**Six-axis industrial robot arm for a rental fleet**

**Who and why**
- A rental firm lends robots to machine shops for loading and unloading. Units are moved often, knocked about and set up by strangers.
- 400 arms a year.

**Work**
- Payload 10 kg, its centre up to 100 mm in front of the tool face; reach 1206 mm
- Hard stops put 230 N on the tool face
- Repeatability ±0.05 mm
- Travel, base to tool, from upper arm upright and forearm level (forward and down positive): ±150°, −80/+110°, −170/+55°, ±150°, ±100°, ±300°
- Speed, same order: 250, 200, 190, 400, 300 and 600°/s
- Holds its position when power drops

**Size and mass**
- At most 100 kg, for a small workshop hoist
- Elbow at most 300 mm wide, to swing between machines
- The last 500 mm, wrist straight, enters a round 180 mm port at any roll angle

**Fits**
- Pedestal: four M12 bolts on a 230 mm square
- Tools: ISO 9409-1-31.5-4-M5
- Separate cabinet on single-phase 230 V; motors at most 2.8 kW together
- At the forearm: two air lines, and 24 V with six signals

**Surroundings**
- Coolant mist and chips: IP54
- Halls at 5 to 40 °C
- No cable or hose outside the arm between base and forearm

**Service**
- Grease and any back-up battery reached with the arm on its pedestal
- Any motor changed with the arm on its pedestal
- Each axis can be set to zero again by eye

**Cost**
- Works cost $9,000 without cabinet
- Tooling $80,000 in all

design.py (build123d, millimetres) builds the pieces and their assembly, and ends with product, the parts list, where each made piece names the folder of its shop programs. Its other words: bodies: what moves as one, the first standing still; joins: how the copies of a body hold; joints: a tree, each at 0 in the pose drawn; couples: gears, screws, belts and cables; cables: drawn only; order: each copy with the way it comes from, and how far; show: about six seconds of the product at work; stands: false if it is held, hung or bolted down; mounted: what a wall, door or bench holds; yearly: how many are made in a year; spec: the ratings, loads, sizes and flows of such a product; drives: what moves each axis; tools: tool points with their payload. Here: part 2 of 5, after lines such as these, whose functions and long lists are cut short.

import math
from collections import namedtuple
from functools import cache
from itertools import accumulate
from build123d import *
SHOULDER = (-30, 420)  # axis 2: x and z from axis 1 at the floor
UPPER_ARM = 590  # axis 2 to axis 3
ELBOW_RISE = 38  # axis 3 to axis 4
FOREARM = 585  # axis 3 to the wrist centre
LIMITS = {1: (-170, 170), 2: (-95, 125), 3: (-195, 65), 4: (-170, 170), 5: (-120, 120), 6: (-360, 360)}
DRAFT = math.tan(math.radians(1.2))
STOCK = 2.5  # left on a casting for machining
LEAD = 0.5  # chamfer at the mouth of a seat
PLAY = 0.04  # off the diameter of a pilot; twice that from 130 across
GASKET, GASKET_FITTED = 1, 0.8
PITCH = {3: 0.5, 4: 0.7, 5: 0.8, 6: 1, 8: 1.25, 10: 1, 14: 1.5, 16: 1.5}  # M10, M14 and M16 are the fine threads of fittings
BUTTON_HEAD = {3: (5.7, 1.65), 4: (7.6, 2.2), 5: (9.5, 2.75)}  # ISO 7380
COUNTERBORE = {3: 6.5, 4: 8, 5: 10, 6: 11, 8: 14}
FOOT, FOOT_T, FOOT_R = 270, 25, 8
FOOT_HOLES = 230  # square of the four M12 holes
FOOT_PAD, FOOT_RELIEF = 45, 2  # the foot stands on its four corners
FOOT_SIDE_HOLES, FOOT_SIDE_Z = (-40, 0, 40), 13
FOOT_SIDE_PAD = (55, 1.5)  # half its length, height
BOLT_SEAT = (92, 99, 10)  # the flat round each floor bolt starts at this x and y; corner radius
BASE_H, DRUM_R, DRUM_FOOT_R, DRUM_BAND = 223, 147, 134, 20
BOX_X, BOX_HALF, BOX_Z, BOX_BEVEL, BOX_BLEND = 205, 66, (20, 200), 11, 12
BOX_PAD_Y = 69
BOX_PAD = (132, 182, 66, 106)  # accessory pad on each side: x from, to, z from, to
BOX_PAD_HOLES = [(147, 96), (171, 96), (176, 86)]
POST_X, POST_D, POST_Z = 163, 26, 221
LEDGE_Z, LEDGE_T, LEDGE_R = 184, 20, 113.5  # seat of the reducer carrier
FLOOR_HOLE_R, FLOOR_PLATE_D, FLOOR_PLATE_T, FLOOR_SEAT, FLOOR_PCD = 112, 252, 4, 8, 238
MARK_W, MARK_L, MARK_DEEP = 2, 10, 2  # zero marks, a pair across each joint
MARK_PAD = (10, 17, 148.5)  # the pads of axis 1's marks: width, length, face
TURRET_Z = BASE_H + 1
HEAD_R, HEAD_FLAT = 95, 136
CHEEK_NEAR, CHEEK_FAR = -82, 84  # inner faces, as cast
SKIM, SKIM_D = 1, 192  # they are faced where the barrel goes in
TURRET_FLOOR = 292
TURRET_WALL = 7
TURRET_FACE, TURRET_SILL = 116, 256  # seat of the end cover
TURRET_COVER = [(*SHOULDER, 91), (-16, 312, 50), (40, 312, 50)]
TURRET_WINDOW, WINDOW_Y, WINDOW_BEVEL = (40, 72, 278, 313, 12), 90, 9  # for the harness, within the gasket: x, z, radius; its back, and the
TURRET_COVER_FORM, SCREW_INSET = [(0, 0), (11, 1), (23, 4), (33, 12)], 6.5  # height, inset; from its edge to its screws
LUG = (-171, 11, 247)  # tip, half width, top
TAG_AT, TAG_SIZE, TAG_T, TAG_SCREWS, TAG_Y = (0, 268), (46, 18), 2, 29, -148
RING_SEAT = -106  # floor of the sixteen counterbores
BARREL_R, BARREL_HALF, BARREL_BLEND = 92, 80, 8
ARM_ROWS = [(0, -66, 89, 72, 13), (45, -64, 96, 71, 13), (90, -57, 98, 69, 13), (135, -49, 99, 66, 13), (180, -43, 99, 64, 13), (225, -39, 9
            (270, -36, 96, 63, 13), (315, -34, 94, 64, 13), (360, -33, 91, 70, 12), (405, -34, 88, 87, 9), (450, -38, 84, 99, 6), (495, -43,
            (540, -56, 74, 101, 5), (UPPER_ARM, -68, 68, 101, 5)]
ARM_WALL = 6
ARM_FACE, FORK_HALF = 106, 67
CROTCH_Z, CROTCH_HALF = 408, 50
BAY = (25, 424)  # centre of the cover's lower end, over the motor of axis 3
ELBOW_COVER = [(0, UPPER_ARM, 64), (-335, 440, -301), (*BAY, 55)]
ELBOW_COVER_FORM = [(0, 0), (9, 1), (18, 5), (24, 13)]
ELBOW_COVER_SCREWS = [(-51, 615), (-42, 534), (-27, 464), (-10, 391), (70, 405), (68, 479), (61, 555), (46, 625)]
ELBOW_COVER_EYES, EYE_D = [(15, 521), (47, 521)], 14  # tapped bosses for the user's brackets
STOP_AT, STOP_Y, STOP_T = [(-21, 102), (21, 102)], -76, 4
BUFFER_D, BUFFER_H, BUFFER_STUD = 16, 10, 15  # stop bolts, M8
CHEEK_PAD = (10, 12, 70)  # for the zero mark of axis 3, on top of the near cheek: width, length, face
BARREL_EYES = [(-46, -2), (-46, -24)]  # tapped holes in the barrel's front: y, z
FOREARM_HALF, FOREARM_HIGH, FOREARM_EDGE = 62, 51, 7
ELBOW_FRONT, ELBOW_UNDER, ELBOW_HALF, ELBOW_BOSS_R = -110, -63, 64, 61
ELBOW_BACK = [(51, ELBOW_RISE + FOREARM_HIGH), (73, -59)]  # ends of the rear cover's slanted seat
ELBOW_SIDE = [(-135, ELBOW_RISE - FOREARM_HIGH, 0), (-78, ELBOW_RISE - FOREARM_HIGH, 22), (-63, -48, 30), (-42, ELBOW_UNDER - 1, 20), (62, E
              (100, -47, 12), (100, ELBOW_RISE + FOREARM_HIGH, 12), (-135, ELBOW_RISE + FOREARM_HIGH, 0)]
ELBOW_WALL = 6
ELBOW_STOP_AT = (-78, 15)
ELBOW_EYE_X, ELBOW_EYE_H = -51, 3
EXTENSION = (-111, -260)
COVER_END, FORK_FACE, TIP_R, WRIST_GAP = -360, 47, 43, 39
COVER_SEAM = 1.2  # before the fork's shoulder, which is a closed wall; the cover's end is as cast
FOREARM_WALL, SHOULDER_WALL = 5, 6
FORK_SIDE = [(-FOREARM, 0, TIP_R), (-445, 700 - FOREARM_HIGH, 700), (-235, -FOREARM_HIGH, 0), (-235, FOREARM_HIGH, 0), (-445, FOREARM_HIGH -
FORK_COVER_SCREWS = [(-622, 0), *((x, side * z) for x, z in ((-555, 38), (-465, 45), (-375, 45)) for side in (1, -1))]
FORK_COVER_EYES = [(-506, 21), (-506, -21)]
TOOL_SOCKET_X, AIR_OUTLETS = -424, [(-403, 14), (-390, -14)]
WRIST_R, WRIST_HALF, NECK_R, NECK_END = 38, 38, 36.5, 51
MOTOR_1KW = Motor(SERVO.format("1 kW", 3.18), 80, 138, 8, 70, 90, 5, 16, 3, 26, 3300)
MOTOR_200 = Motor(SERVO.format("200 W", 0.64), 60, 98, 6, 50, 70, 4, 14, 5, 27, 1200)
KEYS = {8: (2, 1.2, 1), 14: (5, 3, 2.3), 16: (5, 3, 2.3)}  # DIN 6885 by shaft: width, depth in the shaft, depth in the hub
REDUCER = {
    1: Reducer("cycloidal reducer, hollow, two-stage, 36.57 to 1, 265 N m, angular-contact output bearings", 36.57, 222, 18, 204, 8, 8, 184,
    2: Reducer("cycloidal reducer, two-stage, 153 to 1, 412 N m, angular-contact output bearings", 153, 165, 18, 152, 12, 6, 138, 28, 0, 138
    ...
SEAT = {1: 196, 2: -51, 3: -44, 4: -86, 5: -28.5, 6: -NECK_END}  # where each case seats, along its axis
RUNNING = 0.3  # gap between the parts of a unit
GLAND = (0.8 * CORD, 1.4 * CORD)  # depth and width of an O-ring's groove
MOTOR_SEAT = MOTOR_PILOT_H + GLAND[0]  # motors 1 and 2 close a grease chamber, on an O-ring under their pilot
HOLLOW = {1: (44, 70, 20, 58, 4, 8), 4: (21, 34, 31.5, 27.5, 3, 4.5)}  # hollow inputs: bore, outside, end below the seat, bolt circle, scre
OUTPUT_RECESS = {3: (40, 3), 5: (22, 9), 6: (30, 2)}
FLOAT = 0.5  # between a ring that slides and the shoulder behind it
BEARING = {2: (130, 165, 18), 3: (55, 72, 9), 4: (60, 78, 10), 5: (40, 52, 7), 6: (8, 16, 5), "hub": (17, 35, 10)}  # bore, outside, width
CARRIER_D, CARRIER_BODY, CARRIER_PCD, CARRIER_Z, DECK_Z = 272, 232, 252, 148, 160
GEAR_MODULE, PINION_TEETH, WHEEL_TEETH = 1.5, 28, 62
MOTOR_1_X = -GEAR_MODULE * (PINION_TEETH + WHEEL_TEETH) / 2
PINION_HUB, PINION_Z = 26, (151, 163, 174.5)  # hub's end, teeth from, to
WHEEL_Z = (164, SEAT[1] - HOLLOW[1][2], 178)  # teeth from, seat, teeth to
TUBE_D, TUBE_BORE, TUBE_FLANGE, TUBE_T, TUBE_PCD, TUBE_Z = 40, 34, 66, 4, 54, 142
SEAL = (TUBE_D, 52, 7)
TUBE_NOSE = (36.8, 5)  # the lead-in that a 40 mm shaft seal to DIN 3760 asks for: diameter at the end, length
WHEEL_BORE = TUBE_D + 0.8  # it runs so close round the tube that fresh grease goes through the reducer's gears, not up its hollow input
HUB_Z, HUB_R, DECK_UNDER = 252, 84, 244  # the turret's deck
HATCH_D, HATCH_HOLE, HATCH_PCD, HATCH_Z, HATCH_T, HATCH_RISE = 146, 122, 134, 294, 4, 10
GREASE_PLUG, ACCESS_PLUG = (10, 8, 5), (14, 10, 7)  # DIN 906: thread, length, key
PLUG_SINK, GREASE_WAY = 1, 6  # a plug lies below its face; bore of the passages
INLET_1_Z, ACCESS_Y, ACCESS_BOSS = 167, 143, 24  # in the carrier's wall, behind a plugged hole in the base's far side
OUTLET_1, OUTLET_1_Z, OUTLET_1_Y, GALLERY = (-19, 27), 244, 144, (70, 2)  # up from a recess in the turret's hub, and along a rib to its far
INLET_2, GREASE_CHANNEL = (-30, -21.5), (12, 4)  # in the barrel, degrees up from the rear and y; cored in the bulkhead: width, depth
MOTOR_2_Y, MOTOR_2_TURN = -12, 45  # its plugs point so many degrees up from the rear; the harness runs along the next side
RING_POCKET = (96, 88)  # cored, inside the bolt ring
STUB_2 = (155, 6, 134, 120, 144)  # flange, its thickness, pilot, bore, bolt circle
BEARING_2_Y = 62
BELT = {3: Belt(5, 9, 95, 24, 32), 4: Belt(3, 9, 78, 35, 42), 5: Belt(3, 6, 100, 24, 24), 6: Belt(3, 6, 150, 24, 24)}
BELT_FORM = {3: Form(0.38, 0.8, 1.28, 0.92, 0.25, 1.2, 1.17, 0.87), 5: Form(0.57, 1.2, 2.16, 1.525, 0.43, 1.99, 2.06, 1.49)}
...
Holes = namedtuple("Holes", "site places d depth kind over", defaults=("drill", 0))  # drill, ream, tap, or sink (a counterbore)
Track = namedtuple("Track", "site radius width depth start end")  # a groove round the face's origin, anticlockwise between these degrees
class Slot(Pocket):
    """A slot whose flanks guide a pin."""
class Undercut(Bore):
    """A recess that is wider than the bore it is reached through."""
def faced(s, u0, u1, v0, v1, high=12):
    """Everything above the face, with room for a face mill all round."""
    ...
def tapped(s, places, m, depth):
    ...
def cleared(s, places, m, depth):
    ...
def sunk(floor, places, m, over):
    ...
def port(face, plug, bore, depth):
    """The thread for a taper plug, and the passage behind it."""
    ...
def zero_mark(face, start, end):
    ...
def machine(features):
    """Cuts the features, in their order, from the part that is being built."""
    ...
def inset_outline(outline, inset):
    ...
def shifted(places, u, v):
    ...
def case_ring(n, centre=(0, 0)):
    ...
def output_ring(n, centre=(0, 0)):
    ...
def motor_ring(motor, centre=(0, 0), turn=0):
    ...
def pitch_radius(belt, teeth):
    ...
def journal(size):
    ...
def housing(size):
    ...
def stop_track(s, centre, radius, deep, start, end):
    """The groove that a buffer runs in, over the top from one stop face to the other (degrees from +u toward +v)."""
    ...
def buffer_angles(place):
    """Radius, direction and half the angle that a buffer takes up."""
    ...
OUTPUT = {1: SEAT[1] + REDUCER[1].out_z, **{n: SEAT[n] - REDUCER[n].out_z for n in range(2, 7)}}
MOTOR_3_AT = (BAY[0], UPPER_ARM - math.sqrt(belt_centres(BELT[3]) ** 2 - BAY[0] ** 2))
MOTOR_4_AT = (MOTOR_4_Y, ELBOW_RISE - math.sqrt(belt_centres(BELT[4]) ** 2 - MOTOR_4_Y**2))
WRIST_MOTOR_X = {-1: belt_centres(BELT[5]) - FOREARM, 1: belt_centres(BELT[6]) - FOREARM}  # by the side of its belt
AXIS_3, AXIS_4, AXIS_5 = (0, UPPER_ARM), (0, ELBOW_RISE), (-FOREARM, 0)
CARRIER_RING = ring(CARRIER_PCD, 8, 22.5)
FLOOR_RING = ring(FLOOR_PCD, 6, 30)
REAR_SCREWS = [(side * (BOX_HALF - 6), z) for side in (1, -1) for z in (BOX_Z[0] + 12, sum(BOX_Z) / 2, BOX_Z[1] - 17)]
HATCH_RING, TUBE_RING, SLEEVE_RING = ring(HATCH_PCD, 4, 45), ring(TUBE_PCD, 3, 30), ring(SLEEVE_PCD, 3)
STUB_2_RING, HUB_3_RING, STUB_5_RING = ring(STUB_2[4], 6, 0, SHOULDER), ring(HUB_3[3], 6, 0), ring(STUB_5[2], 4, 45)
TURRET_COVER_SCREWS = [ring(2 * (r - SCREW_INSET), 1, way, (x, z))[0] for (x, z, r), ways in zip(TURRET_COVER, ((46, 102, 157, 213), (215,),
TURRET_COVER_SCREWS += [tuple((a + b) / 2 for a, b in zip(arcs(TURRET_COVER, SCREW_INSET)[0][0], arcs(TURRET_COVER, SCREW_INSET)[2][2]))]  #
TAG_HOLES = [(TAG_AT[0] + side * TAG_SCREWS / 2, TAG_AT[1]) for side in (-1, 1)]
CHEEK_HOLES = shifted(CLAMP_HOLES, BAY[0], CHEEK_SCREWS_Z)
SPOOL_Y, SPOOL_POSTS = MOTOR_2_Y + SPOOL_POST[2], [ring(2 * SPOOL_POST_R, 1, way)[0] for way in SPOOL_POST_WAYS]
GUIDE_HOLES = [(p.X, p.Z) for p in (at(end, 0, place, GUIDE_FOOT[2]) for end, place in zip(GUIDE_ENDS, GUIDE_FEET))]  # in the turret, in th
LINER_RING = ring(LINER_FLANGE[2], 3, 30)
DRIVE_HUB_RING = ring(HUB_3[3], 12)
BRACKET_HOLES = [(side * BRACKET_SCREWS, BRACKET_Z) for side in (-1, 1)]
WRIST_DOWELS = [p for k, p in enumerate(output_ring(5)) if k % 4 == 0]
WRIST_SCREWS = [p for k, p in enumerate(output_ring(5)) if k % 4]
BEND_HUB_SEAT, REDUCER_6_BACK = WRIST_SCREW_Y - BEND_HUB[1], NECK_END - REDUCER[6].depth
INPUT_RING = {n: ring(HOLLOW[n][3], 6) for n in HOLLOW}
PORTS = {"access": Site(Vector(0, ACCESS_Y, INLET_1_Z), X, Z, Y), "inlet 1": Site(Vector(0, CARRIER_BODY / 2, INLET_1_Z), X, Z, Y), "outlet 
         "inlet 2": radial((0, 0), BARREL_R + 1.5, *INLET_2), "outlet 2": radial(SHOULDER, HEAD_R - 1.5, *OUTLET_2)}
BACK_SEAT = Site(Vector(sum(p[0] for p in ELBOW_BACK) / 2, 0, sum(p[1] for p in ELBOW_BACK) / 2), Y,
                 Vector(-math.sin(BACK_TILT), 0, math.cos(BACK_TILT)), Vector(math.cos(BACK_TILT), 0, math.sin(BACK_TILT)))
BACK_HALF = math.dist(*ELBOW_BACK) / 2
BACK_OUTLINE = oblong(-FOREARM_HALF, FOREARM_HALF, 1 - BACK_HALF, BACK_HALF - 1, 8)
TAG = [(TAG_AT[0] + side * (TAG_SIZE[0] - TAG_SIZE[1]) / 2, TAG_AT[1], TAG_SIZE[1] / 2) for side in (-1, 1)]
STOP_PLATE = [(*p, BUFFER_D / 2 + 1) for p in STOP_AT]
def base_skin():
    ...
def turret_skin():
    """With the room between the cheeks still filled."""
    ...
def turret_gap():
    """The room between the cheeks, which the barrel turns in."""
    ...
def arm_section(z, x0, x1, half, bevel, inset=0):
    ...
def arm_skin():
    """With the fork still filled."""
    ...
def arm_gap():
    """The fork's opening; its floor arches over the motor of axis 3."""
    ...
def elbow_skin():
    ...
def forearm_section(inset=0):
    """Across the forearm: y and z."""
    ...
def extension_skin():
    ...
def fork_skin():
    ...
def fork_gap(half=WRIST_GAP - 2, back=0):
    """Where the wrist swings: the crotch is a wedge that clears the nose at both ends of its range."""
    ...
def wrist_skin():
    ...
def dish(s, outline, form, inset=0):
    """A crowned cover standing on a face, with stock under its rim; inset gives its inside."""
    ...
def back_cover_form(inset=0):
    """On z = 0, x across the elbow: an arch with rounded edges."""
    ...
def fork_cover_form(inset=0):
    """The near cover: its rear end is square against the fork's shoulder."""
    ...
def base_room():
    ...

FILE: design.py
def base_cuts():
    under, top, rear, half, inner = site("-Z"), site("+Z", BASE_H), site("+X", BOX_X), FOOT / 2, FOOT / 2 - FOOT_PAD
    cuts = [
        faced(under, -half, half, -half, half),
        Pocket(site("-Z", FOOT_RELIEF), oblong(-inner, inner, -half - 45, half + 45, 40), FOOT_RELIEF),
        Pocket(site("-Z", FOOT_RELIEF), oblong(-half - 45, half + 45, -inner, inner, 40), FOOT_RELIEF),
        Bore(under, (0, 0), FLOOR_PLATE_D + 1, FLOOR_SEAT),
        cleared(under, grid(FOOT_HOLES / 2, FOOT_HOLES / 2), 12, FOOT_T + 3),
        Holes(under, [(-FOOT_HOLES / 2, side * (inner + 8)) for side in (1, -1)], 8, 12, "ream"),  # locating pins
        tapped(site("-Z", FLOOR_SEAT), FLOOR_RING, 4, 8.5),
        faced(top, -DRUM_R, DRUM_R, -DRUM_R, DRUM_R, 40),
        Bore(top, (0, 0), CARRIER_D, BASE_H - LEDGE_Z),
        Bore(site("+Z", LEDGE_Z), (0, 0), CARRIER_BODY, LEDGE_T + 1, 2 * LEAD),
        Bore(site("+Z", POST_Z), (POST_X, 0), POST_D + 3, 0, over=4),
        tapped(site("+Z", LEDGE_Z), CARRIER_RING, 8, LEDGE_T - 4),
        tapped(site("+Z", POST_Z), [(POST_X, 0)], 8, 19),
        faced(rear, -BOX_HALF, BOX_HALF, *BOX_Z),
        tapped(rear, REAR_SCREWS, 4, 8),
        Pocket(site("+X", EARTH_X), shifted(oblong(-7, 7, -24, 7, 6), *EARTH_AT["base"]), 3),  # bare for the earth terminal
        tapped(site("+X", EARTH_X), [EARTH_AT["base"]], 4, 10),
        Holes(PORTS["access"], [(0, 0)], ACCESS_PLUG[0] + 2, 0, "sink", 3),
        *port(PORTS["access"], ACCESS_PLUG, ACCESS_PLUG[0] - PITCH[ACCESS_PLUG[0]], ACCESS_Y - LEDGE_R + 1),
    ]
    for side in (-1, 1):
        edge = flank(side, half + FOOT_SIDE_PAD[1])
        cuts += [Pocket(flank(side, BOLT_SEAT[1]), oblong(*sorted((end * BOLT_SEAT[0], end * (half + 25))), FOOT_T, FOOT_T + 26, BOLT_SEAT[2]), FOOT_PAD) for end in (-1, 1)]  # for ISO 7089 washers, M12
        cuts += [Pocket(flank(side, BOX_PAD_Y), inset_outline(oblong(*BOX_PAD, 5), -1), 3), tapped(flank(side, BOX_PAD_Y), BOX_PAD_HOLES, 4, 5.5)]
        cuts += [tapped(edge, [(x, FOOT_SIDE_Z) for x in FOOT_SIDE_HOLES if x], 8, 9.5), tapped(edge, [(0, FOOT_SIDE_Z)], 4, 6.5)]
    return cuts + [zero_mark(flank(-1, MARK_PAD[2]), (0, BASE_H - MARK_L), (0, BASE_H + 1))]


def make_base():
    with BuildPart() as base:
        add(base_skin())
        add(base_room(), mode=Mode.SUBTRACT)
        machine(base_cuts())
    return base.part


@cache
def turret_fork():
    """The gap, the pocket behind the bolt ring, the far bore and the track of the stop where the barrel hides them."""
    radius, way, half = buffer_angles(STOP_AT[1])
    with BuildPart() as room:
        add(turret_gap())
        add(rod(site("+Z"), (0, 0), HATCH_D + 4, TURRET_FLOOR - 1, HATCH_Z + 2, HATCH_D), mode=Mode.SUBTRACT)
        add(rod(site("-Y"), SHOULDER, RING_POCKET[0], -CHEEK_NEAR - 1, HEAD_FLAT - 9, RING_POCKET[1]))
        add(rod(site("+Y"), SHOULDER, STUB_2[2] - 2 * STOCK, CHEEK_FAR - 1, TURRET_FACE + 25))
        add(stop_track(site("+Y", CHEEK_NEAR), SHOULDER, radius, 10, way + LIMITS[2][0] - half, 180 - way + LIMITS[2][1] + half))
    return room.part


@cache
def turret_room():
    """Under and over the deck, with the hatch and the harness's window."""
    roof_z, face = TURRET_FLOOR - TURRET_WALL, OUTPUT[1] - 2 - STOCK
    with BuildPart() as room:
        add(prism(site("+Y"), rounded([(-111, HUB_Z, 3), (150, HUB_Z, 0), (150, roof_z - 8, 0), (115, roof_z, 20), (-95, roof_z, 5)]), -150, TURRET_FACE - TURRET_WALL))
        add(rod(site("+Z"), (0, 0), 2 * (DRUM_R - 9), HUB_Z - 1, roof_z + 1, 2 * (DRUM_R - 14)), mode=Mode.INTERSECT)
        add(rod(site("+Z"), (0, 0), HATCH_HOLE - 2, HUB_Z - 1, HUB_Z + 2, HATCH_HOLE - 6), mode=Mode.SUBTRACT)
        add(Solid.make_loft([loop(site("+Z", z), rounded([(x0, CHEEK_NEAR - 10, 4), (x0 + 10, -110, 12), (-25, y, 40), (25, y, 40), (x1 - 10, -108, 12), (x1, CHEEK_NEAR - 10, 4)]))
                             for z, x0, x1, y in ((roof_z - 5, -80, 88, -131), (343, -74, 76, -126))], ruled=True))
        add(rod(site("+Z"), (0, 0), HATCH_HOLE - 2 * STOCK, roof_z - 5, HATCH_Z + 10))
        add(prism(site("+Y"), oblong(*TURRET_WINDOW), WINDOW_Y, TURRET_FACE + 25))
        add(prism(site("+X"), [(WINDOW_Y - WINDOW_BEVEL - 1, roof_z - 1, 0), (WINDOW_Y + 1, roof_z - 1, 0), (WINDOW_Y + 1, roof_z + WINDOW_BEVEL + 1, 0)], TURRET_WINDOW[0] + 1.5, TURRET_WINDOW[1] - 1.5))
        add(rod(site("+Z"), (0, 0), TUBE_D - 2 * STOCK, face - 1, HUB_Z + 5))
        add(turned([(0, 190), (DRUM_R - 8, 190), (DRUM_R - 8, DECK_UNDER - 4), (DRUM_R - 12, DECK_UNDER), (HUB_R + 4, DECK_UNDER), (HUB_R - 2, face), (0, face)]))
        add(prism(site("+Y"), shifted(oblong(-9, 9, -8.5, 4, 4), OUTLET_1[0], OUTLET_1_Z), HUB_R - 6, DRUM_R - 5), mode=Mode.SUBTRACT)
    return room.part


def turret_cuts():
    hub, deck, far, tag = site("-Z", OUTPUT[1] - 2), site("+Z", HUB_Z), site("+Y", TURRET_FACE), site("-Y", TAG_Y)
    stub, ring_seat = raised(far, -STUB_2[1]), site("-Y", RING_SEAT)
    return [
        faced(site("-Z", TURRET_Z), LUG[0], DRUM_R, -DRUM_R, DRUM_R, 30),
        Bore(hub, (0, 0), 2 * HUB_R + 4, 0, over=4),
        Bore(hub, (0, 0), REDUCER[1].out_d, 2, LEAD),
        Bore(raised(hub, -2), (0, 0), TUBE_D, HUB_Z - OUTPUT[1] + 3),
        Bore(raised(hub, -2), (0, 0), *GALLERY),
        cleared(raised(hub, -2), output_ring(1), 8, HUB_Z - OUTPUT[1] + 3),
        Holes(raised(hub, -2), [OUTLET_1], GREASE_WAY, OUTLET_1_Z - OUTPUT[1]),
        Holes(PORTS["outlet 1"], [(0, 0)], GREASE_PLUG[0] + 2, 0, "sink", 4),
        *port(PORTS["outlet 1"], GREASE_PLUG, GREASE_PLUG[0] - PITCH[GREASE_PLUG[0]], OUTLET_1_Y - OUTLET_1[1] + GREASE_WAY / 2 + 0.5),
        *port(PORTS["outlet 2"], GREASE_PLUG, GREASE_WAY, HEAD_R - RING_POCKET[1] / 2),
        Bore(site("+Z", HATCH_Z), (0, 0), HATCH_D + 6, 0, over=3),
        Bore(site("+Z", HATCH_Z), (0, 0), HATCH_HOLE, 11, LEAD),
        Bore(deck, (0, 0), HATCH_HOLE - 1, 0, over=3),
        Bore(deck, (0, 0), TUBE_D + 2 * GLAND[1], GLAND[0]),  # for the O-ring under the tube's flange
        zero_mark(site("+Z", SHOULDER[1] + HEAD_R - CHEEK_FAR * DRAFT), (SHOULDER[0], CHEEK_FAR - 1), (SHOULDER[0], CHEEK_FAR + MARK_L)),
        tapped(site("+Z", HATCH_Z), HATCH_RING, 4, 11),
        tapped(deck, TUBE_RING, 4, 9),
        Pocket(far, oblong(-180, 180, TURRET_SILL + 4, 570, 40), 5),
        Bore(far, SHOULDER, STUB_2[0] + 1, STUB_2[1]),
        Bore(stub, SHOULDER, STUB_2[2], TURRET_FACE - STUB_2[1] - CHEEK_FAR + 1, LEAD),
        Undercut(site("+Y", CHEEK_NEAR), SHOULDER, REDUCER[2].out_d, CHEEK_NEAR - OUTPUT[2]),
        Undercut(site("+Y", CHEEK_NEAR), SHOULDER, SKIM_D, SKIM),
        Undercut(site("+Y", CHEEK_FAR + SKIM), SHOULDER, SKIM_D, 10),
        tapped(stub, STUB_2_RING, 5, 12),
        tapped(far, [*TURRET_COVER_SCREWS, *shifted(GUIDE_HOLES[:1], *SHOULDER), EARTH_AT["turret"]], 4, 9.5),
        sunk(ring_seat, output_ring(2, SHOULDER), 8, HEAD_FLAT + RING_SEAT + 1),
        cleared(ring_seat, output_ring(2, SHOULDER), 8, OUTPUT[2] - RING_SEAT + 1),
        Pocket(tag, inset_outline(TAG, -3), 3),
        tapped(tag, TAG_HOLES, 4, 8),
        zero_mark(flank(-1, MARK_PAD[2]), (0, TURRET_Z - 1), (0, TURRET_Z + MARK_L)),
    ]


def make_turret():
    with BuildPart() as turret:
        add(turret_skin())
        add(turret_fork(), mode=Mode.SUBTRACT)
        add(turret_room(), mode=Mode.SUBTRACT)
        machine(turret_cuts())
    return turret.part


@cache
def arm_fork():
    """The fork's opening with the track of the elbow's stop."""
    radius, way, half = buffer_angles(ELBOW_STOP_AT)
    with BuildPart() as room:
        add(arm_gap())
        add(stop_track(site("+Y", -FORK_HALF), AXIS_3, radius, 7.5, way + LIMITS[3][0] - half, way + LIMITS[3][1] + half))
    return room.part


@cache
def arm_room():
    """Barrel, hollow shaft, motor bay and both cheeks."""
    r, bulkhead = REDUCER[2], MOTOR_2_Y + STOCK
    near = [(0, -115), (r.od / 2 - 2, -115), (r.od / 2 - 2, SEAT[2] - STOCK), (r.body / 2 - STOCK, SEAT[2] - STOCK), (r.body / 2 - STOCK, SEAT[2] + r.depth - 1.5), (29, SEAT[2] + r.depth - 1.5)]
    far = [(29, bulkhead), (80, bulkhead), (85, bulkhead + 5), (85, 50), (77, 57), (77, BEARING_2_Y + STOCK), (80, BEARING_2_Y + STOCK), (80, 115), (0, 115)]
    rows = [(z, x0, x1, min(half, 76), bevel) for z, x0, x1, half, bevel in ARM_ROWS[1:10]]
    with BuildPart() as room:
        add(Solid.make_loft([arm_section(*row, ARM_WALL) for row in rows]))
        add(prism(site("+Z", CROTCH_Z - ARM_WALL - 1), oblong(-100, 150, -100, 100), 0, 20), mode=Mode.SUBTRACT)
        add([rod(site("+Y"), (0, 0), 184, -90, bulkhead + 6), rod(site("+Y"), (0, 0), 184, 49, 90)], mode=Mode.SUBTRACT)
        add([rod(site("-Y"), p, 18, 56, 72, 22) for p in STOP_AT], mode=Mode.SUBTRACT)
        add(turned([*near, *far], site("+Y")))
        add(prism(site("+Y", SEAT[2] + r.depth + 1), [(*p, GREASE_CHANNEL[0] / 2) for p in ((0, 0), *ring(r.body - GREASE_CHANNEL[0] - STOCK, 1, INLET_2[0]))], -4, GREASE_CHANNEL[1]))
        add(prism(site("+Y"), shifted(oblong(-32, 32, -33, 33, 8), *MOTOR_3_AT), -CHEEK_FLOOR - 4, CHEEK_FLOOR + 4))
        add(prism(site("+Y"), shifted(oblong(-10, 10, -40, 0, 4), *MOTOR_3_AT), -CHEEK_FLOOR - 4, 0))
        add(rod(site("+Y"), AXIS_3, HUB_3[2] - 2 * STOCK, -CHEEK_FLOOR - 4, CHEEK_FLOOR + 4))
        for side in (1, -1):
            add(prism(flank(side, CHEEK_FLOOR), ELBOW_COVER, STOCK, 50, CHEEK_RIM + 1.5))
    return room.part


def arm_cuts():
    r, near, far = REDUCER[2], flank(-1, BARREL_HALF), flank(1, BARREL_HALF)
    seat, motor, stop = site("-Y", SEAT[2]), site("+Y", MOTOR_2_Y), site("-Y", STOP_Y)
    cuts = [
        Bore(near, (0, 0), 2 * BARREL_R + 6, 0, over=4),
        Bore(near, (0, 0), r.od + 1, BARREL_HALF + SEAT[2]),
        Bore(seat, (0, 0), r.body, r.depth + 1, LEAD),
        tapped(seat, case_ring(2), r.m, 14),
        Pocket(stop, inset_outline(STOP_PLATE, -2.5), 6),
        tapped(stop, STOP_AT, 8, BUFFER_STUD - STOP_T + 2),
        Bore(far, (0, 0), 2 * BARREL_R + 6, 0, over=4),
        Bore(far, (0, 0), housing(2), BARREL_HALF - BEARING_2_Y, LEAD),
        Bore(motor, (0, 0), 124, 0, over=4),
        Bore(motor, (0, 0), MOTOR_1KW.pilot, MOTOR_SEAT, LEAD),
        tapped(motor, motor_ring(MOTOR_1KW, turn=MOTOR_2_TURN) + SPOOL_POSTS, MOTOR_1KW.m, 12),
        *port(PORTS["inlet 2"], GREASE_PLUG, GREASE_WAY, BARREL_R - r.body / 2 + GREASE_CHANNEL[0]),
        zero_mark(far, (0, BEARING[2][1] / 2 + 4), (0, BARREL_R + 2)),
        Holes(site("+Z", UPPER_ARM + CHEEK_PAD[2] + 0.1), [(0, -FORK_HALF - v) for v in (3, 6, 9)], MARK_W, MARK_DEEP),  # zero mark of axis 3, a row of dots for a groove
    ]
    for side in (-1, 1):
        rim, floor = flank(side, ARM_FACE), flank(side, CHEEK_FLOOR)
        cuts += [
            faced(rim, -64, 80, BAY[1] - 55, UPPER_ARM + 64),
            Pocket(floor, inset_outline(ELBOW_COVER, CHEEK_RIM), ARM_FACE - CHEEK_FLOOR),
            Bore(floor, AXIS_3, HUB_3[2], CHEEK_FLOOR - FORK_HALF + 1, LEAD),
            tapped(floor, shifted(DRIVE_HUB_RING if side < 0 else HUB_3_RING, *AXIS_3), 5, 11),
            tapped(rim, ELBOW_COVER_SCREWS, 4, 9),
            tapped(floor, shifted(PLATE_3_SCREWS, *MOTOR_3_AT) if side < 0 else CHEEK_HOLES, 4, 9.5),
        ]
    return cuts + [tapped(site("-X", -math.sqrt((BARREL_R + (BARREL_HALF + y) * DRAFT) ** 2 - z**2) - 0.6), [(y, z)], 4, 7) for y, z in BARREL_EYES]


def make_upper_arm():
    with BuildPart() as arm:
        add(arm_skin())
        add(arm_fork(), mode=Mode.SUBTRACT)
        add(arm_room(), mode=Mode.SUBTRACT)
        machine(arm_cuts())
    return arm.part

@cache
def elbow_room():
    r3, r4, half, bearing = REDUCER[3], REDUCER[4], FOREARM_HALF - ELBOW_WALL, BEARING[3]
    ring_3, ring_4, hub = SEAT[3] + 12, SEAT[4] + 12, ELBOW_HALF - 12
    with BuildPart() as room:
        add(prism(site("+Y"), rounded(ELBOW_SIDE), -half, hub, ELBOW_WALL))
        add(prism(site("+X"), oblong(-70, 70, -70, 100), ring_4, 110), mode=Mode.INTERSECT)
        add(prism(site("+Y"), oblong(-66, 120, -80, 100), -70, ring_3), mode=Mode.SUBTRACT)
        add(prism(site("+X"), oblong(-70, 70, -80, 22), BULKHEAD_X, PLATE_4_X - 2), mode=Mode.SUBTRACT)
        add(prism(site("+X"), oblong(-20, 40, MOTOR_4_AT[1] - 7, 23, 5), BULKHEAD_X, PLATE_4_X + 2), mode=Mode.SUBTRACT)
        add(rod(site("-Y"), ELBOW_STOP_AT, 16, 39.5, 60, 20), mode=Mode.SUBTRACT)
        add(rod(site("+Z"), (ELBOW_EYE_X, 0), 12, 78, 90, 16), mode=Mode.SUBTRACT)
        add([rod(BACK_SEAT, p, 10, -20, 60, 16) for p in grid(*BACK_SCREWS) if p[0] > 0], mode=Mode.SUBTRACT)
        add(rod(site("+X"), MOTOR_4_AT, 46, BULKHEAD_X - 2, PLATE_4_X + 4))
        add(prism(site("+X"), oblong(MOTOR_4_Y - BELT_SLOT, MOTOR_4_Y + BELT_SLOT, ELBOW_UNDER + ELBOW_WALL + 1, 40, 5), BULKHEAD_X - 2, PLATE_4_X + 4))
        add(turned([(0, 20), (r3.body / 2 - STOCK, 20), (r3.body / 2 - STOCK, STOCK - SEAT[3]), (r3.od / 2 - 2, STOCK - SEAT[3]), (r3.od / 2 - 2, 90), (0, 90)], site("-Y")))
        add(turned([(0, -SEAT[4] - r4.depth - 2), (r4.body / 2 - STOCK, -SEAT[4] - r4.depth - 2), (r4.body / 2 - STOCK, STOCK - SEAT[4]), (r4.od / 2 - 2, STOCK - SEAT[4]), (r4.od / 2 - 2, 140), (0, 140)], site("-X"), AXIS_4))
        add(rod(site("+Y"), (0, 0), bearing[1] - 10, 40, 90))
    return room.part


def elbow_cuts():
    r3, r4, near, far = REDUCER[3], REDUCER[4], flank(-1, ELBOW_HALF), flank(1, ELBOW_HALF)
    front, under, plate = site("-X", ELBOW_FRONT), site("-Z", ELBOW_UNDER), site("+X", PLATE_4_X)
    seat_3, seat_4, stop, eye = site("-Y", SEAT[3]), site("-X", SEAT[4]), flank(-1, FOREARM_HALF - 0.5), site("+Z", ELBOW_BACK[0][1] + ELBOW_EYE_H)
    return [
        faced(near, -ELBOW_BOSS_R, ELBOW_BOSS_R, -ELBOW_BOSS_R, ELBOW_BOSS_R),
        Bore(near, (0, 0), r3.od + 1, ELBOW_HALF + SEAT[3]),
        Bore(seat_3, (0, 0), r3.body, r3.depth + 1, LEAD),
        Bore(stop, ELBOW_STOP_AT, BUFFER_D + 2, 0, over=3),
        tapped(seat_3, case_ring(3), r3.m, 7.5),
        tapped(stop, [ELBOW_STOP_AT], 8, BUFFER_STUD + 2),
        faced(far, -ELBOW_BOSS_R, ELBOW_BOSS_R, -ELBOW_BOSS_R, ELBOW_BOSS_R),
        Bore(far, (0, 0), housing(3), BEARING[3][2], LEAD),
        Bore(raised(far, -BEARING[3][2]), (0, 0), BEARING[3][1] - 5, 4),
        zero_mark(flank(-1, FOREARM_HALF), (0, ELBOW_BOSS_R + 5), (0, CHEEK_PAD[2] + 3)),
        zero_mark(flank(1, FOREARM_HALF), (ELBOW_FRONT - 1, ELBOW_RISE), (ELBOW_FRONT + MARK_L, ELBOW_RISE)),
        faced(front, -FOREARM_HALF, FOREARM_HALF, ELBOW_RISE - FOREARM_HIGH, ELBOW_RISE + FOREARM_HIGH),
        Bore(front, AXIS_4, r4.od + 1, SEAT[4] - ELBOW_FRONT),
        Bore(seat_4, AXIS_4, r4.body, r4.depth + 1, LEAD),
        tapped(seat_4, case_ring(4, AXIS_4), r4.m, 10.5),
        faced(under, -50, 75, -FOREARM_HALF, FOREARM_HALF),
        Pocket(raised(under, -ELBOW_WALL - 1), oblong(*BELT_WINDOW, 6), ELBOW_WALL + 1),
        tapped(under, grid(*BELT_COVER_SCREWS), 3, 6.5),
        Bore(eye, (ELBOW_EYE_X, 0), 20, 0, over=4),
        tapped(eye, [(ELBOW_EYE_X, 0)], 5, 8),
        Pocket(plate, oblong(-24, 44, MOTOR_4_AT[1] - 12, 34, 11), 3),
        Holes(raised(plate, -2), motor_ring(MOTOR_200, MOTOR_4_AT)[:2], 8, 0, "sink", 3),  # for the tips of the motor's screws
        tapped(plate, shifted(PLATE_4_SCREWS, *MOTOR_4_AT), 4, 10),
        faced(BACK_SEAT, -FOREARM_HALF, FOREARM_HALF, -BACK_HALF, BACK_HALF),
        tapped(BACK_SEAT, grid(*BACK_SCREWS), 4, 8),
    ]


def make_elbow_housing():
    with BuildPart() as elbow:
        add(elbow_skin())
        add(elbow_room(), mode=Mode.SUBTRACT)
        machine(elbow_cuts())
    return elbow.part


@cache
def extension_room():
    ahead, (opening, wall), seat, boss = site("-X"), EXTENSION_MOUTH, housing(4) - 2 * STOCK, (0, 0, EXTENSION_BOSS / 2)
    with BuildPart() as room:
        add([prism(site("+X"), forearm_section(FOREARM_WALL), *ends) for ends in ((EXTENSION[1] + 16, EXTENSION_WEB - 2), (-SPACER[5], EXTENSION[0] - wall))])
        fillet(room.faces().filter_by(Axis.X).edges(), 3)
        add(prism(ahead, [boss, (18, 60, 0), (-18, 60, 0), boss, (-18, -60, 0), (18, -60, 0)], ROLL_BEARING - 2 - STOCK, SPACER[5] + 1), mode=Mode.SUBTRACT)
        add([rod(ahead, (0, 0), opening - 2 * STOCK, -EXTENSION[0] - 30, wall + 1 - EXTENSION[0]), rod(ahead, (0, 0), seat, ROLL_BEARING - 10, ROLL_BEARING + BEARING[4][2]),
             rod(ahead, (0, 0), SPACER[3] - STOCK, ROLL_BEARING, 5 - EXTENSION_WEB), rod(ahead, (0, 0), JOINT_PILOT - 2 * STOCK, -EXTENSION[1] - 20, 30 - EXTENSION[1])])
    return room.part


def extension_cuts():
    rear, front, web = site("+X", EXTENSION[0]), site("-X", EXTENSION[1]), site("-X", EXTENSION_WEB)
    boss, shoulder, recess = site("+X", 2 - ROLL_BEARING), site("+X", -ROLL_BEARING - BEARING[4][2]), site("+X", -SPACER[5])
    return [
        faced(rear, -FOREARM_HALF, FOREARM_HALF, -FOREARM_HIGH, FOREARM_HIGH),
        Bore(rear, (0, 0), EXTENSION_MOUTH[0], EXTENSION_MOUTH[1] + 1),
        Bore(boss, (0, 0), EXTENSION_MOUTH[0] - 0.6, 0, over=STOCK + 1),
        Bore(boss, (0, 0), housing(4), BEARING[4][2] + 2, LEAD),
        Bore(shoulder, (0, 0), BEARING[4][1] - 5, 2),
        Bore(raised(recess, 2), (0, 0), SPACER[2], 2, LEAD),
        Bore(recess, (0, 0), SPACER[3], -EXTENSION_WEB - SPACER[5] + 3),
        Track(rear, ROLL_PIN[2], *ROLL_TRACK, *(90 + end for end in LIMITS[4])),  # its ends meet the pin just past each limit
        zero_mark(rear, (FOREARM_HALF - 6, 0), (FOREARM_HALF + 1, 0)),
        cleared(recess, output_ring(4), 4, -EXTENSION_WEB - SPACER[5] + 3),
        faced(front, -FOREARM_HALF, FOREARM_HALF, -FOREARM_HIGH, FOREARM_HIGH),
        Bore(front, (0, 0), JOINT_PILOT, 17, LEAD),
        Bore(web, (0, 0), 56, 0, over=3),
        tapped(front, grid(*JOINT_SCREWS), 5, 12),
        Holes(front, [JOINT_DOWEL[2]], JOINT_DOWEL[0], JOINT_DOWEL[1] / 2 + 0.5, "ream"),
    ]


def make_forearm_extension():
    with BuildPart() as extension:
        add(extension_skin())
        add(extension_room(), mode=Mode.SUBTRACT)
        machine(extension_cuts())
    return extension.part


@cache
def fork_room():
    """The rear chamber with its corner ribs, and the motors' room with their windows."""
    high, rear = FOREARM_HIGH - FOREARM_WALL, COVER_END + SHOULDER_WALL + 5
    with BuildPart() as room:
        add(prism(site("+X"), forearm_section(FOREARM_WALL), COVER_END + SHOULDER_WALL, EXTENSION[1] - JOINT_FLANGE))
        add([prism(site("+X"), shifted(oblong(-20, 20, -20, 20, JOINT_RIB), *p), COVER_END, EXTENSION[1]) for p in grid(*(v + 20 - JOINT_RIB for v in JOINT_SCREWS))], mode=Mode.SUBTRACT)
        add(rod(site("+X"), (0, 0), JOINT_PILOT - 12, EXTENSION[1] - 20, EXTENSION[1] + 35))
        add(prism(site("+X"), oblong(-40, 40, -50, BRACKET_Z + 5), EXTENSION[1] - JOINT_FLANGE, EXTENSION[1] + 36), mode=Mode.SUBTRACT)
        add(prism(site("+Y"), rounded([(-532, 0, 35), (-498, 3 - high, 5), (-440, 0.5 - high, 0), (rear, 0.5 - high, 0), (rear, high - 0.5, 0), (-440, high - 0.5, 0), (-498, high - 3, 5)]), -FORK_WEB, FORK_WEB))
        for x in WRIST_MOTOR_X.values():
            add(prism(site("+Y"), oblong(x - 22, x + 30, -22, 22, 4), -FOREARM_HALF - 10, FOREARM_HALF + 10))
    return room.part


def fork_cuts():
    joint, near, far = site("+X", EXTENSION[1]), flank(-1, FORK_FACE), flank(1, FORK_FACE)
    top, hub = site("+Z", FOREARM_HIGH), flank(-1, BEND_HUB_SEAT)
    (rear_pin, front_pin), (width, travel) = shifted(WRIST_DOWELS, *AXIS_5), DOWEL_SLOT
    cuts = [
        faced(raised(joint, JOINT_SPIGOT), -FOREARM_HALF, FOREARM_HALF, -FOREARM_HIGH, FOREARM_HIGH),
        Spigot(joint, (0, 0), JOINT_PILOT - PLAY, JOINT_SPIGOT, 90),
        *(cleared(end, grid(*JOINT_SCREWS), 5, (EXTENSION[1] - COVER_END) / 2 + 1) for end in (joint, site("-X", COVER_END))),  # drilled from both ends
        Holes(joint, [JOINT_DOWEL[2]], JOINT_DOWEL[0], JOINT_DOWEL[1] / 2 + 0.5, "ream"),
        tapped(raised(joint, JOINT_SPIGOT), BRACKET_HOLES, 4, 8),
        Pocket(site("+Z", -TIP_R - 5), oblong(-FOREARM - 70, 50 - FOREARM, -WRIST_GAP, WRIST_GAP, 11), 2 * TIP_R + 10),
        Holes(top, [(TOOL_SOCKET_X, 0)], 25, 0, "sink", 3),
        Holes(top, AIR_OUTLETS, 16, 0, "sink", 3),
        tapped(top, [(TOOL_SOCKET_X, 0)], 16, 10),
        tapped(top, AIR_OUTLETS, AIR_PORT[0], 8.5),
        zero_mark(site("+Z", TIP_R + 0.5), (-FOREARM, WRIST_GAP - 1), (-FOREARM, FORK_FACE - 4)),
    ]
    for side, x in WRIST_MOTOR_X.items():
        face, plate = flank(side, FORK_FACE), flank(side, PLATE_5_Y)
        cuts += [
            Pocket(face, oblong(-700, COVER_END, -100, 100, 40), 20),
            Pocket(plate, oblong(x - PLATE_5[0] - 3, x + PLATE_5[0] + 3, -PLATE_5[1] - 2, PLATE_5[1] + 2, 5), FORK_FACE - PLATE_5_Y),
            tapped(face, FORK_COVER_SCREWS, 3, 6.5),
            tapped(plate, shifted(PLATE_5_SCREWS, x, 0), 4, 9),
        ]
    return cuts + [
        Bore(near, AXIS_5, BEND_HUB[0] + 1, FORK_FACE - BEND_HUB_SEAT),
        Bore(hub, AXIS_5, OUTPUT_RECESS[5][0], BEND_HUB_SEAT - WRIST_GAP + 3, LEAD),
        cleared(hub, shifted(WRIST_SCREWS, *AXIS_5), 3, BEND_HUB_SEAT - WRIST_GAP + 3),
        Holes(hub, [rear_pin], WRIST_DOWEL[0], BEND_HUB_SEAT - WRIST_GAP + 3, "ream"),
        Slot(flank(-1, WRIST_GAP - 1), shifted([(end * travel, 0, width / 2) for end in (-1, 1)], *front_pin), FORK_FACE - WRIST_GAP + 1),
        Bore(far, AXIS_5, housing(5), FORK_FACE - WRIST_GAP + 3, LEAD),
    ]


def make_forearm_fork():
    with BuildPart() as fork:
        add(fork_skin())
        add(fork_gap(), mode=Mode.SUBTRACT)
        add(fork_room(), mode=Mode.SUBTRACT)
        machine(fork_cuts())
    return fork.part


def wrist_room():
    return turned([(0, -14), (REDUCER[5].body / 2 - STOCK, -14), (REDUCER[5].body / 2 - STOCK, 65), (0, 65)], site("-Y"))


def wrist_cuts():
    r5, r6, near, far, nose = REDUCER[5], REDUCER[6], flank(-1, WRIST_HALF), flank(1, WRIST_HALF), site("-X", SEAT[6])
    seat, back, flange = site("-Y", SEAT[5]), raised(nose, -r6.depth - 1), MITRE_HOUSING[2] + BUTTON_HEAD[3][1]
    return [
        faced(near, -WRIST_R, WRIST_R, -WRIST_R, WRIST_R),
        Bore(near, (0, 0), r5.od + 1, WRIST_HALF + SEAT[5]),
        Bore(seat, (0, 0), r5.body, 16 - SEAT[5], LEAD),
        tapped(seat, case_ring(5), r5.m, 7),
        faced(far, -WRIST_R, WRIST_R, -WRIST_R, WRIST_R),
        Bore(far, (0, 0), STUB_5[0], WRIST_HALF - 13, LEAD),
        tapped(far, STUB_5_RING, 3, 8.5),
        zero_mark(far, (0, WRIST_R - 6), (0, WRIST_R + 1)),
        faced(nose, -NECK_R, NECK_R, -NECK_R, NECK_R),
        Bore(nose, (0, 0), r6.body, r6.depth + 1, LEAD),
        Bore(back, (0, 0), MITRE_HOUSING[1] + 1, flange),
        Bore(raised(back, -flange), (0, 0), MITRE_HOUSING[0], 10, LEAD),
        tapped(nose, case_ring(6), r6.m, 6.5),
    ]


def make_wrist_body():
    with BuildPart() as wrist:
        add(wrist_skin())
        add(wrist_room(), mode=Mode.SUBTRACT)
        machine(wrist_cuts())
    return wrist.part


# ---------------------------------------------------------------- covers
Cover = namedtuple("Cover", "seat outline form wall screws m grip eyes niches", defaults=((),))  # form(inset): outside or inside; grip: metal under a screw's head
NICHE_H, NICHE_WALL = 10, 4  # the heads of the fork's screws lie in niches of the covers, outside the sealed room
NICHES = [oblong(COVER_END - 6.5, COVER_END + 10, z - 6, z + 6, 3.5) for z in (-JOINT_SCREWS[1], JOINT_SCREWS[1])]


def crowned(seat, outline, form, screws, eyes=()):
    return Cover(seat, outline, lambda inset: dish(seat, outline, form, inset), 4, screws, 4, 8, [(p, form[-1][0]) for p in eyes])


COVER = {
    "turret": crowned(flank(1, TURRET_FACE + GASKET_FITTED), TURRET_COVER, TURRET_COVER_FORM, TURRET_COVER_SCREWS),
    "belt": crowned(flank(-1, ARM_FACE + GASKET_FITTED), ELBOW_COVER, ELBOW_COVER_FORM, ELBOW_COVER_SCREWS, ELBOW_COVER_EYES),
    "cable": crowned(flank(1, ARM_FACE + GASKET_FITTED), ELBOW_COVER, ELBOW_COVER_FORM, ELBOW_COVER_SCREWS, ELBOW_COVER_EYES),
    "back": Cover(site("+Z"), BACK_OUTLINE, back_cover_form, 4, grid(*BACK_SCREWS), 4, 5, []),
    "fork": Cover(flank(-1, FORK_FACE + GASKET_FITTED), [*FORK_SIDE[:2], (COVER_END - COVER_SEAM, -FOREARM_HIGH, 0), (COVER_END - COVER_SEAM, FOREARM_HIGH, 0), FORK_SIDE[4]], fork_cover_form, 3.2,
                  FORK_COVER_SCREWS, 3, 6, [(p, FOREARM_HALF - FORK_FACE - GASKET_FITTED) for p in FORK_COVER_EYES], NICHES),
}
EYE_DEEP, EYE_BOSS, RECESS_W = 1.5, 10, {3: 6, 4: 8}


def niche_boss(niche, screws):
    """The wall round a niche runs into the boss of the nearest screw."""
    nearest = min(screws, key=lambda p: math.dist(p, niche[0][:2]))
    return hull([*inset_outline(niche, -NICHE_WALL), (*nearest, 7)])


def cover_room(c):
    """The inside, less a boss behind each screw and each eye, and round each niche."""
    boss = COUNTERBORE[c.m] + 5
    with BuildPart() as room:
        add(c.form(c.wall))
        add([rod(c.seat, p, boss, -5, 40, boss + 3) for p in c.screws], mode=Mode.SUBTRACT)
        for p, high in c.eyes:
            add(rod(c.seat, p, 9, high - EYE_BOSS, high, EYE_D + 3), mode=Mode.SUBTRACT)
        for niche in c.niches:
            add(tapered(c.seat, niche_boss(niche, c.screws), [(-5, 0), (20, -25 * DRAFT)]), mode=Mode.SUBTRACT)
    return room.part


def screw_recess(c, head, place):
    """Open toward the cover's nearest edge."""
    edge = loop(site("+Z"), c.outline).distance_to_with_closest_points(Vector(place))[1]
    mouth = edge + (edge - Vector(place)).normalized() * (RECESS_W[c.m] / 2 + 2)
    return Pocket(head, [(*p, RECESS_W[c.m] / 2) for p in (place, (mouth.X, mouth.Y))], 26)


def cover_cuts(c):
    u, v = zip(*((p[0] + k * min(max(p[2], 0), 100), p[1] + k * min(max(p[2], 0), 100)) for p in c.outline if abs(p[2]) < 200 for k in (-1, 1)))
    rim, head = c.seat._replace(way=-c.seat.way), raised(c.seat, c.grip)
    recesses = [screw_recess(c, head, p) for p in c.screws]
    cuts = [faced(rim, min(u), max(u), min(v), max(v)), *(Pocket(raised(rim, -NICHE_H), niche, NICHE_H + 1) for niche in c.niches), *recesses, cleared(head, c.screws, c.m, c.grip + 1)]
    for p, high in c.eyes:
        cuts += [Holes(raised(c.seat, high - EYE_DEEP), [p], EYE_D, 0, "sink", 2), tapped(raised(c.seat, high - EYE_DEEP), [p], 4, 5)]
    return cuts


def cover(c):
    with BuildPart() as shell:
        add(c.form(0))
        add(cover_room(c), mode=Mode.SUBTRACT)
        machine(cover_cuts(c))
    return shell.part


def make_turret_cover():
    return cover(COVER["turret"])


def make_elbow_belt_cover():
    return cover(COVER["belt"])


def make_elbow_cable_cover():
    return cover(COVER["cable"])


def make_elbow_back_cover():
    return cover(COVER["back"])


@cache
def make_forearm_cover():
    return cover(COVER["fork"])


# ================================================================ turned pieces, about z
Lathed = namedtuple("Lathed", "profile cuts", defaults=((),))  # profile: (radius, z), anticlockwise


def eased(profile, size=LEAD):
    """Chamfers every square outside corner."""
    out = []
    for a, p, b in zip(profile[-1:] + profile, profile, profile[1:] + profile):
        come, go = Vector(p[0] - a[0], p[1] - a[1]), Vector(b[0] - p[0], b[1] - p[1])
        if p[0] > 0 and come.normalized().cross(go.normalized()).Z > 0.99 and min(come.length, go.length) > 2.5 * size:
            out += [tuple(Vector(p) - come.normalized() * size)[:2], tuple(Vector(p) + go.normalized() * size)[:2]]
        else:
            out.append(p)
    return out


def stepped(outside, inside=None):
    """A profile from steps of (diameter, z from, z to), rising in z."""
    bore = inside or [(0, outside[0][1], outside[-1][2])]
    return eased([(d / 2, z) for d, *ends in outside for z in ends] + [(d / 2, z) for d, *ends in bore[::-1] for z in ends[::-1]])


def keyway(d, z, length):
    width, deep, _ = KEYS[d]
    return Pocket(site("+X", d / 2 - deep), [(0, z + side * (length - width) / 2, width / 2) for side in (-1, 1)], deep + 1)


def bolted(z, places, m, thick):
    return cleared(site("+Z", z), places, m, thick + 1)


def two_seats(places):
    """A bore for two of the small bearings, with a shoulder between their outer rings."""
    first, second = places
    return [(housing(6), first, first + BEARING[6][2]), (BEARING[6][1] - 2, first + BEARING[6][2], second), (housing(6), second, second + BEARING[6][2])]


def gear_od(teeth):
    return GEAR_MODULE * (teeth + 2)


def pulley_od(belt, teeth):
    return 2 * (pitch_radius(belt, teeth) - BELT_FORM[belt.pitch].land)


def toothed(belt, teeth):
    """A pulley's outline: each groove is a round root between two rounded tips."""
    form, od = BELT_FORM[belt.pitch], pulley_od(belt, teeth)
    tips, roots = od - 2 * form.tip, od - 2 * (form.deep - form.root)
    half = math.degrees(math.asin(2 * form.mouth / tips))
    return [circle for a, b, c in zip(ring(tips, teeth, -half), ring(roots, teeth), ring(tips, teeth, half)) for circle in ((*a, form.tip), (*b, -form.root), (*c, form.tip))]


def from_far(places):
    """Places (x, z) of the robot, on a piece whose z points along +y."""
    return [(x, -z, *more) for x, z, *more in places]


def drum_notch(way, inner, outer, half, floor):
    """Milled from the drum's back, so many degrees up from the rear."""
    corners = [(*tuple(Vector(u, v).rotate(Axis.Z, way))[:2], r) for u, v, r in oblong(inner, outer, -half, half, min(half - 0.5, 4.5))]
    return Pocket(site("-Z", floor), from_far(corners)[::-1], floor - SPOOL_Y + 1)


HUB_3_END, HUB_COLLAR = CHEEK_FLOOR + HUB_3[1], HUB_BEARINGS[0] + BEARING["hub"][2]
LINER_END, WAIST = HUB_3_END + LINER_FLANGE[1], STRIP_HALF - TIE_NOTCH[0]
MITRE_COLLAR, BEND_COLLAR = MITRE_BEARINGS[1] + BEARING[6][2], BEND_BEARINGS[1] + BEARING[6][2]
PULLEY_4_SEAT, STUB_4_SEAT = -SEAT[4] - HOLLOW[4][2], REDUCER[4].flange - SEAT[4]
LATHED = {
    "carrier": Lathed(stepped([(CARRIER_BODY - 2 * PLAY, CARRIER_Z, LEDGE_Z), (CARRIER_D - 2, LEDGE_Z, SEAT[1])],
                              [(TUBE_D + 2, CARRIER_Z, DECK_Z - SEAL[2]), (SEAL[1], DECK_Z - SEAL[2], DECK_Z), (REDUCER[1].body, DECK_Z, SEAT[1])]),
                      [bolted(SEAT[1], CARRIER_RING, 8, SEAT[1] - LEDGE_Z), tapped(site("+Z", SEAT[1]), case_ring(1), 8, 15),
                       Bore(site("-Z", CARRIER_Z), (MOTOR_1_X, 0), MOTOR_1KW.pilot, MOTOR_SEAT, LEAD),
                       Bore(site("-Z", CARRIER_Z + MOTOR_SEAT), (MOTOR_1_X, 0), gear_od(PINION_TEETH) + 2, DECK_Z - CARRIER_Z - MOTOR_SEAT + 0.5),  # the motor comes out with its pinion
                       tapped(site("-Z", CARRIER_Z), motor_ring(MOTOR_1KW, (MOTOR_1_X, 0)), MOTOR_1KW.m, DECK_Z - CARRIER_Z + 2),
                       *port(PORTS["inlet 1"], GREASE_PLUG, GREASE_WAY, (CARRIER_BODY - REDUCER[1].body) / 2 + 1)]),
    "pinion": Lathed(stepped([(PINION_HUB, *PINION_Z[:2]), (gear_od(PINION_TEETH), *PINION_Z[1:])], [(MOTOR_1KW.shaft, PINION_Z[0], PINION_Z[2])])),
    "wheel": Lathed(stepped([(gear_od(WHEEL_TEETH), WHEEL_Z[0], WHEEL_Z[2])], [(WHEEL_BORE, *WHEEL_Z[:2]), (HOLLOW[1][1], *WHEEL_Z[1:])]),
                    [sunk(site("-Z", WHEEL_Z[0] + 5), INPUT_RING[1], 4, 6), cleared(site("-Z", WHEEL_Z[0] + 5), INPUT_RING[1], 4, 8)]),
    "tube": Lathed(eased([(TUBE_NOSE[0] / 2, TUBE_Z), ((TUBE_D - PLAY) / 2, TUBE_Z + TUBE_NOSE[1]), ((TUBE_D - PLAY) / 2, HUB_Z), (TUBE_FLANGE / 2, HUB_Z),
                          (TUBE_FLANGE / 2, HUB_Z + TUBE_T), (TUBE_BORE / 2, HUB_Z + TUBE_T), (TUBE_BORE / 2, TUBE_Z)]), [bolted(HUB_Z + TUBE_T, TUBE_RING, 4, TUBE_T)]),
    "hatch": Lathed(eased([(HATCH_HOLE / 2 - 0.1, HATCH_Z - 2), (HATCH_HOLE / 2 - 0.1, HATCH_Z), (HATCH_D / 2, HATCH_Z), (HATCH_D / 2, HATCH_Z + HATCH_T), (60, HATCH_Z + HATCH_T),
                           (56, HATCH_Z + HATCH_RISE), (0, HATCH_Z + HATCH_RISE), (0, HATCH_Z + HATCH_RISE - 3), (54, HATCH_Z + HATCH_RISE - 3), (54, HATCH_Z - 2)]),
                    [bolted(HATCH_Z + HATCH_T, HATCH_RING, 4, HATCH_T)]),
    "stub 2": Lathed(stepped([(journal(2), BEARING_2_Y, BEARING_2_Y + BEARING[2][2] + FLOAT), (STUB_2[2] - 2 * PLAY, BEARING_2_Y + BEARING[2][2] + FLOAT, TURRET_FACE - STUB_2[1]),
                              (STUB_2[0], TURRET_FACE - STUB_2[1], TURRET_FACE)], [(STUB_2[3], BEARING_2_Y, TURRET_FACE)]),
                     [bolted(TURRET_FACE, ring(STUB_2[4], 6), 5, STUB_2[1]), tapped(site("+Z", TURRET_FACE), from_far(GUIDE_HOLES[1:]), 4, STUB_2[1] + 1.5)]),
    "drum": Lathed(stepped([(SPOOL_FLANGE[0], SPOOL_Y, SPOOL_Y + SPOOL_FLANGE[1]), (SPOOL[0], SPOOL_Y + SPOOL_FLANGE[1], SPOOL_END)], [(SPOOL[1], SPOOL_Y, SPOOL_END)]),
                   [drum_notch(MOTOR_2_TURN, 26, 51, 8, LOOP_Y - STRIP_HALF),  # for the encoder's plug
                    drum_notch(MOTOR_2_TURN + 84, 37.5, 66, 17, SPOOL_Y + SPOOL_FLANGE[1] + 0.5),  # for the harness
                    drum_notch(ANCHOR, 28, 39, TIE_NOTCH[1] / 2, LOOP_Y - WAIST),
                    cleared(site("-Z", SPOOL_Y), from_far(SPOOL_POSTS), SPOOL_POST[0], SPOOL_FLANGE[1] + 1)]),

    "hub 3": Lathed(stepped([(OUTPUT_RECESS[3][0] - PLAY, -OUTPUT[3] - 2.5, -OUTPUT[3]), (HUB_3[2] - PLAY, -OUTPUT[3], CHEEK_FLOOR), (HUB_3[0], CHEEK_FLOOR, HUB_3_END),
                             (HUB_3_BOSS[0], HUB_3_END, HUB_3_BOSS[1])], [(HUB_3_BORE, -OUTPUT[3] - 2.5, HUB_BEARINGS[0]), (housing("hub"), HUB_BEARINGS[0], HUB_3_BOSS[1])]),
                    [bolted(HUB_3_END, DRIVE_HUB_RING, 5, HUB_3[1]), bolted(HUB_3_END, output_ring(3), 6, HUB_3_END + OUTPUT[3])]),
    "stub 3": Lathed(stepped([(journal(3), ELBOW_HALF - BEARING[3][2], ELBOW_HALF + FLOAT), (BEARING[3][0] + 4, ELBOW_HALF + FLOAT, FORK_HALF), (HUB_3[2] - PLAY, FORK_HALF, CHEEK_FLOOR),
                              (HUB_3[0], CHEEK_FLOOR, HUB_3_END)], [(STUB_3_BORE, ELBOW_HALF - BEARING[3][2], HUB_3_END)]),
                     [bolted(HUB_3_END, HUB_3_RING, 5, HUB_3[1]), tapped(site("+Z", HUB_3_END), LINER_RING, 3, 7)]),
    "liner": Lathed(eased([(STUB_3_BORE / 2 - 0.05, LINER[1]), (STUB_3_BORE / 2 - 0.05, HUB_3_END), (LINER_FLANGE[0] / 2, HUB_3_END), (LINER_FLANGE[0] / 2, LINER_END), (LINER[0] / 2 + 3, LINER_END),
                           (LINER[0] / 2, LINER_END - 6), (LINER[0] / 2, LINER[1] + 3), (LINER[0] / 2 + 1.2, LINER[1])]), [bolted(LINER_END, LINER_RING, 3, LINER_FLANGE[1])]),
    "shaft 3": Lathed(stepped([(ELBOW_SHAFT[0] - PLAY, *ELBOW_SHAFT[1:3]), (journal("hub"), ELBOW_SHAFT[2], HUB_COLLAR), (ELBOW_SHAFT[6], HUB_COLLAR, HUB_BEARINGS[1]),
                               (journal("hub"), HUB_BEARINGS[1], PULLEY_3[1] - 0.5), (ELBOW_SHAFT[0] - PLAY, PULLEY_3[1] - 0.5, ELBOW_SHAFT[3])]),
                      [*(keyway(ELBOW_SHAFT[0], z, ELBOW_SHAFT[4]) for z in ELBOW_SHAFT[5]), *(tapped(end, [(0, 0)], 5, 12) for end in (site("+Z", ELBOW_SHAFT[3]), site("-Z", ELBOW_SHAFT[1])))]),
    # The two made pulleys are turned from toothed pulley bar, whose tips the tool passes clear of
    "pulley 3": Lathed(stepped([(PULLEY_3[0], *PULLEY_3[1:3]), (pulley_od(BELT[3], BELT[3].large) + RUNNING, *PULLEY_3[2:])], [(ELBOW_SHAFT[0], PULLEY_3[1], PULLEY_3[3])])),
    "pulley 4": Lathed(stepped([(pulley_od(BELT[4], BELT[4].large) + RUNNING, -PULLEY_4_END, PULLEY_4_SEAT + 2)],
                               [(HOLLOW[4][0], -PULLEY_4_END, PULLEY_4_SEAT), (HOLLOW[4][1], PULLEY_4_SEAT, PULLEY_4_SEAT + 2)]),
                       [cleared(site("-Z", -PULLEY_4_END), INPUT_RING[4], 3, PULLEY_4_SEAT + PULLEY_4_END + 1)]),
    "stub 4": Lathed(stepped([(REDUCER[4].od, STUB_4_SEAT, STUB_4_SEAT + STUB_4[0]), (STUB_4[1], STUB_4_SEAT + STUB_4[0], STUB_4[3]), (STUB_4[4], STUB_4[3], ROLL_BEARING - FLOAT),
                              (journal(4), ROLL_BEARING - FLOAT, ROLL_BEARING + BEARING[4][2])], [(REDUCER[4].top + PLAY, STUB_4_SEAT, STUB_4[2]), (STUB_4[5], STUB_4[2], ROLL_BEARING + BEARING[4][2])]),
                     [cleared(site("-Z", STUB_4_SEAT), case_ring(4), 3, STUB_4[0]), Holes(site("-Z", STUB_4_SEAT), [(0, -ROLL_PIN[2])], ROLL_PIN[0], STUB_4[0] + 1, "ream")]),
    "spacer 4": Lathed(stepped([(SPACER[0], -OUTPUT[4] - 2, SPACER[1]), (SPACER[2] - PLAY, SPACER[1], SPACER[5])],
                               [(REDUCER[4].out_d, -OUTPUT[4] - 2, -OUTPUT[4]), (SLEEVE_D, -OUTPUT[4], SPACER[4]), (SPACER[3], SPACER[4], SPACER[5])]),
                       [*(cleared(end, output_ring(4), 4, (SPACER[5] + OUTPUT[4]) / 2 + 1) for end in (site("+Z", SPACER[5]), site("-Z", -OUTPUT[4]))),  # drilled from both ends
                        tapped(site("-Z", -OUTPUT[4]), SLEEVE_RING, 3, SPACER[4] + OUTPUT[4] + 1)]),
    "sleeve": Lathed(stepped([(SLEEVE_D - 0.1, -SLEEVE_END, SPACER[4]), (SLEEVE_FLANGE, SPACER[4], SPACER[4] + SLEEVE_T)], [(SLEEVE_BORE, -SLEEVE_END, SPACER[4] + SLEEVE_T)]),
                     [bolted(SPACER[4] + SLEEVE_T, SLEEVE_RING, 3, SLEEVE_T)]),
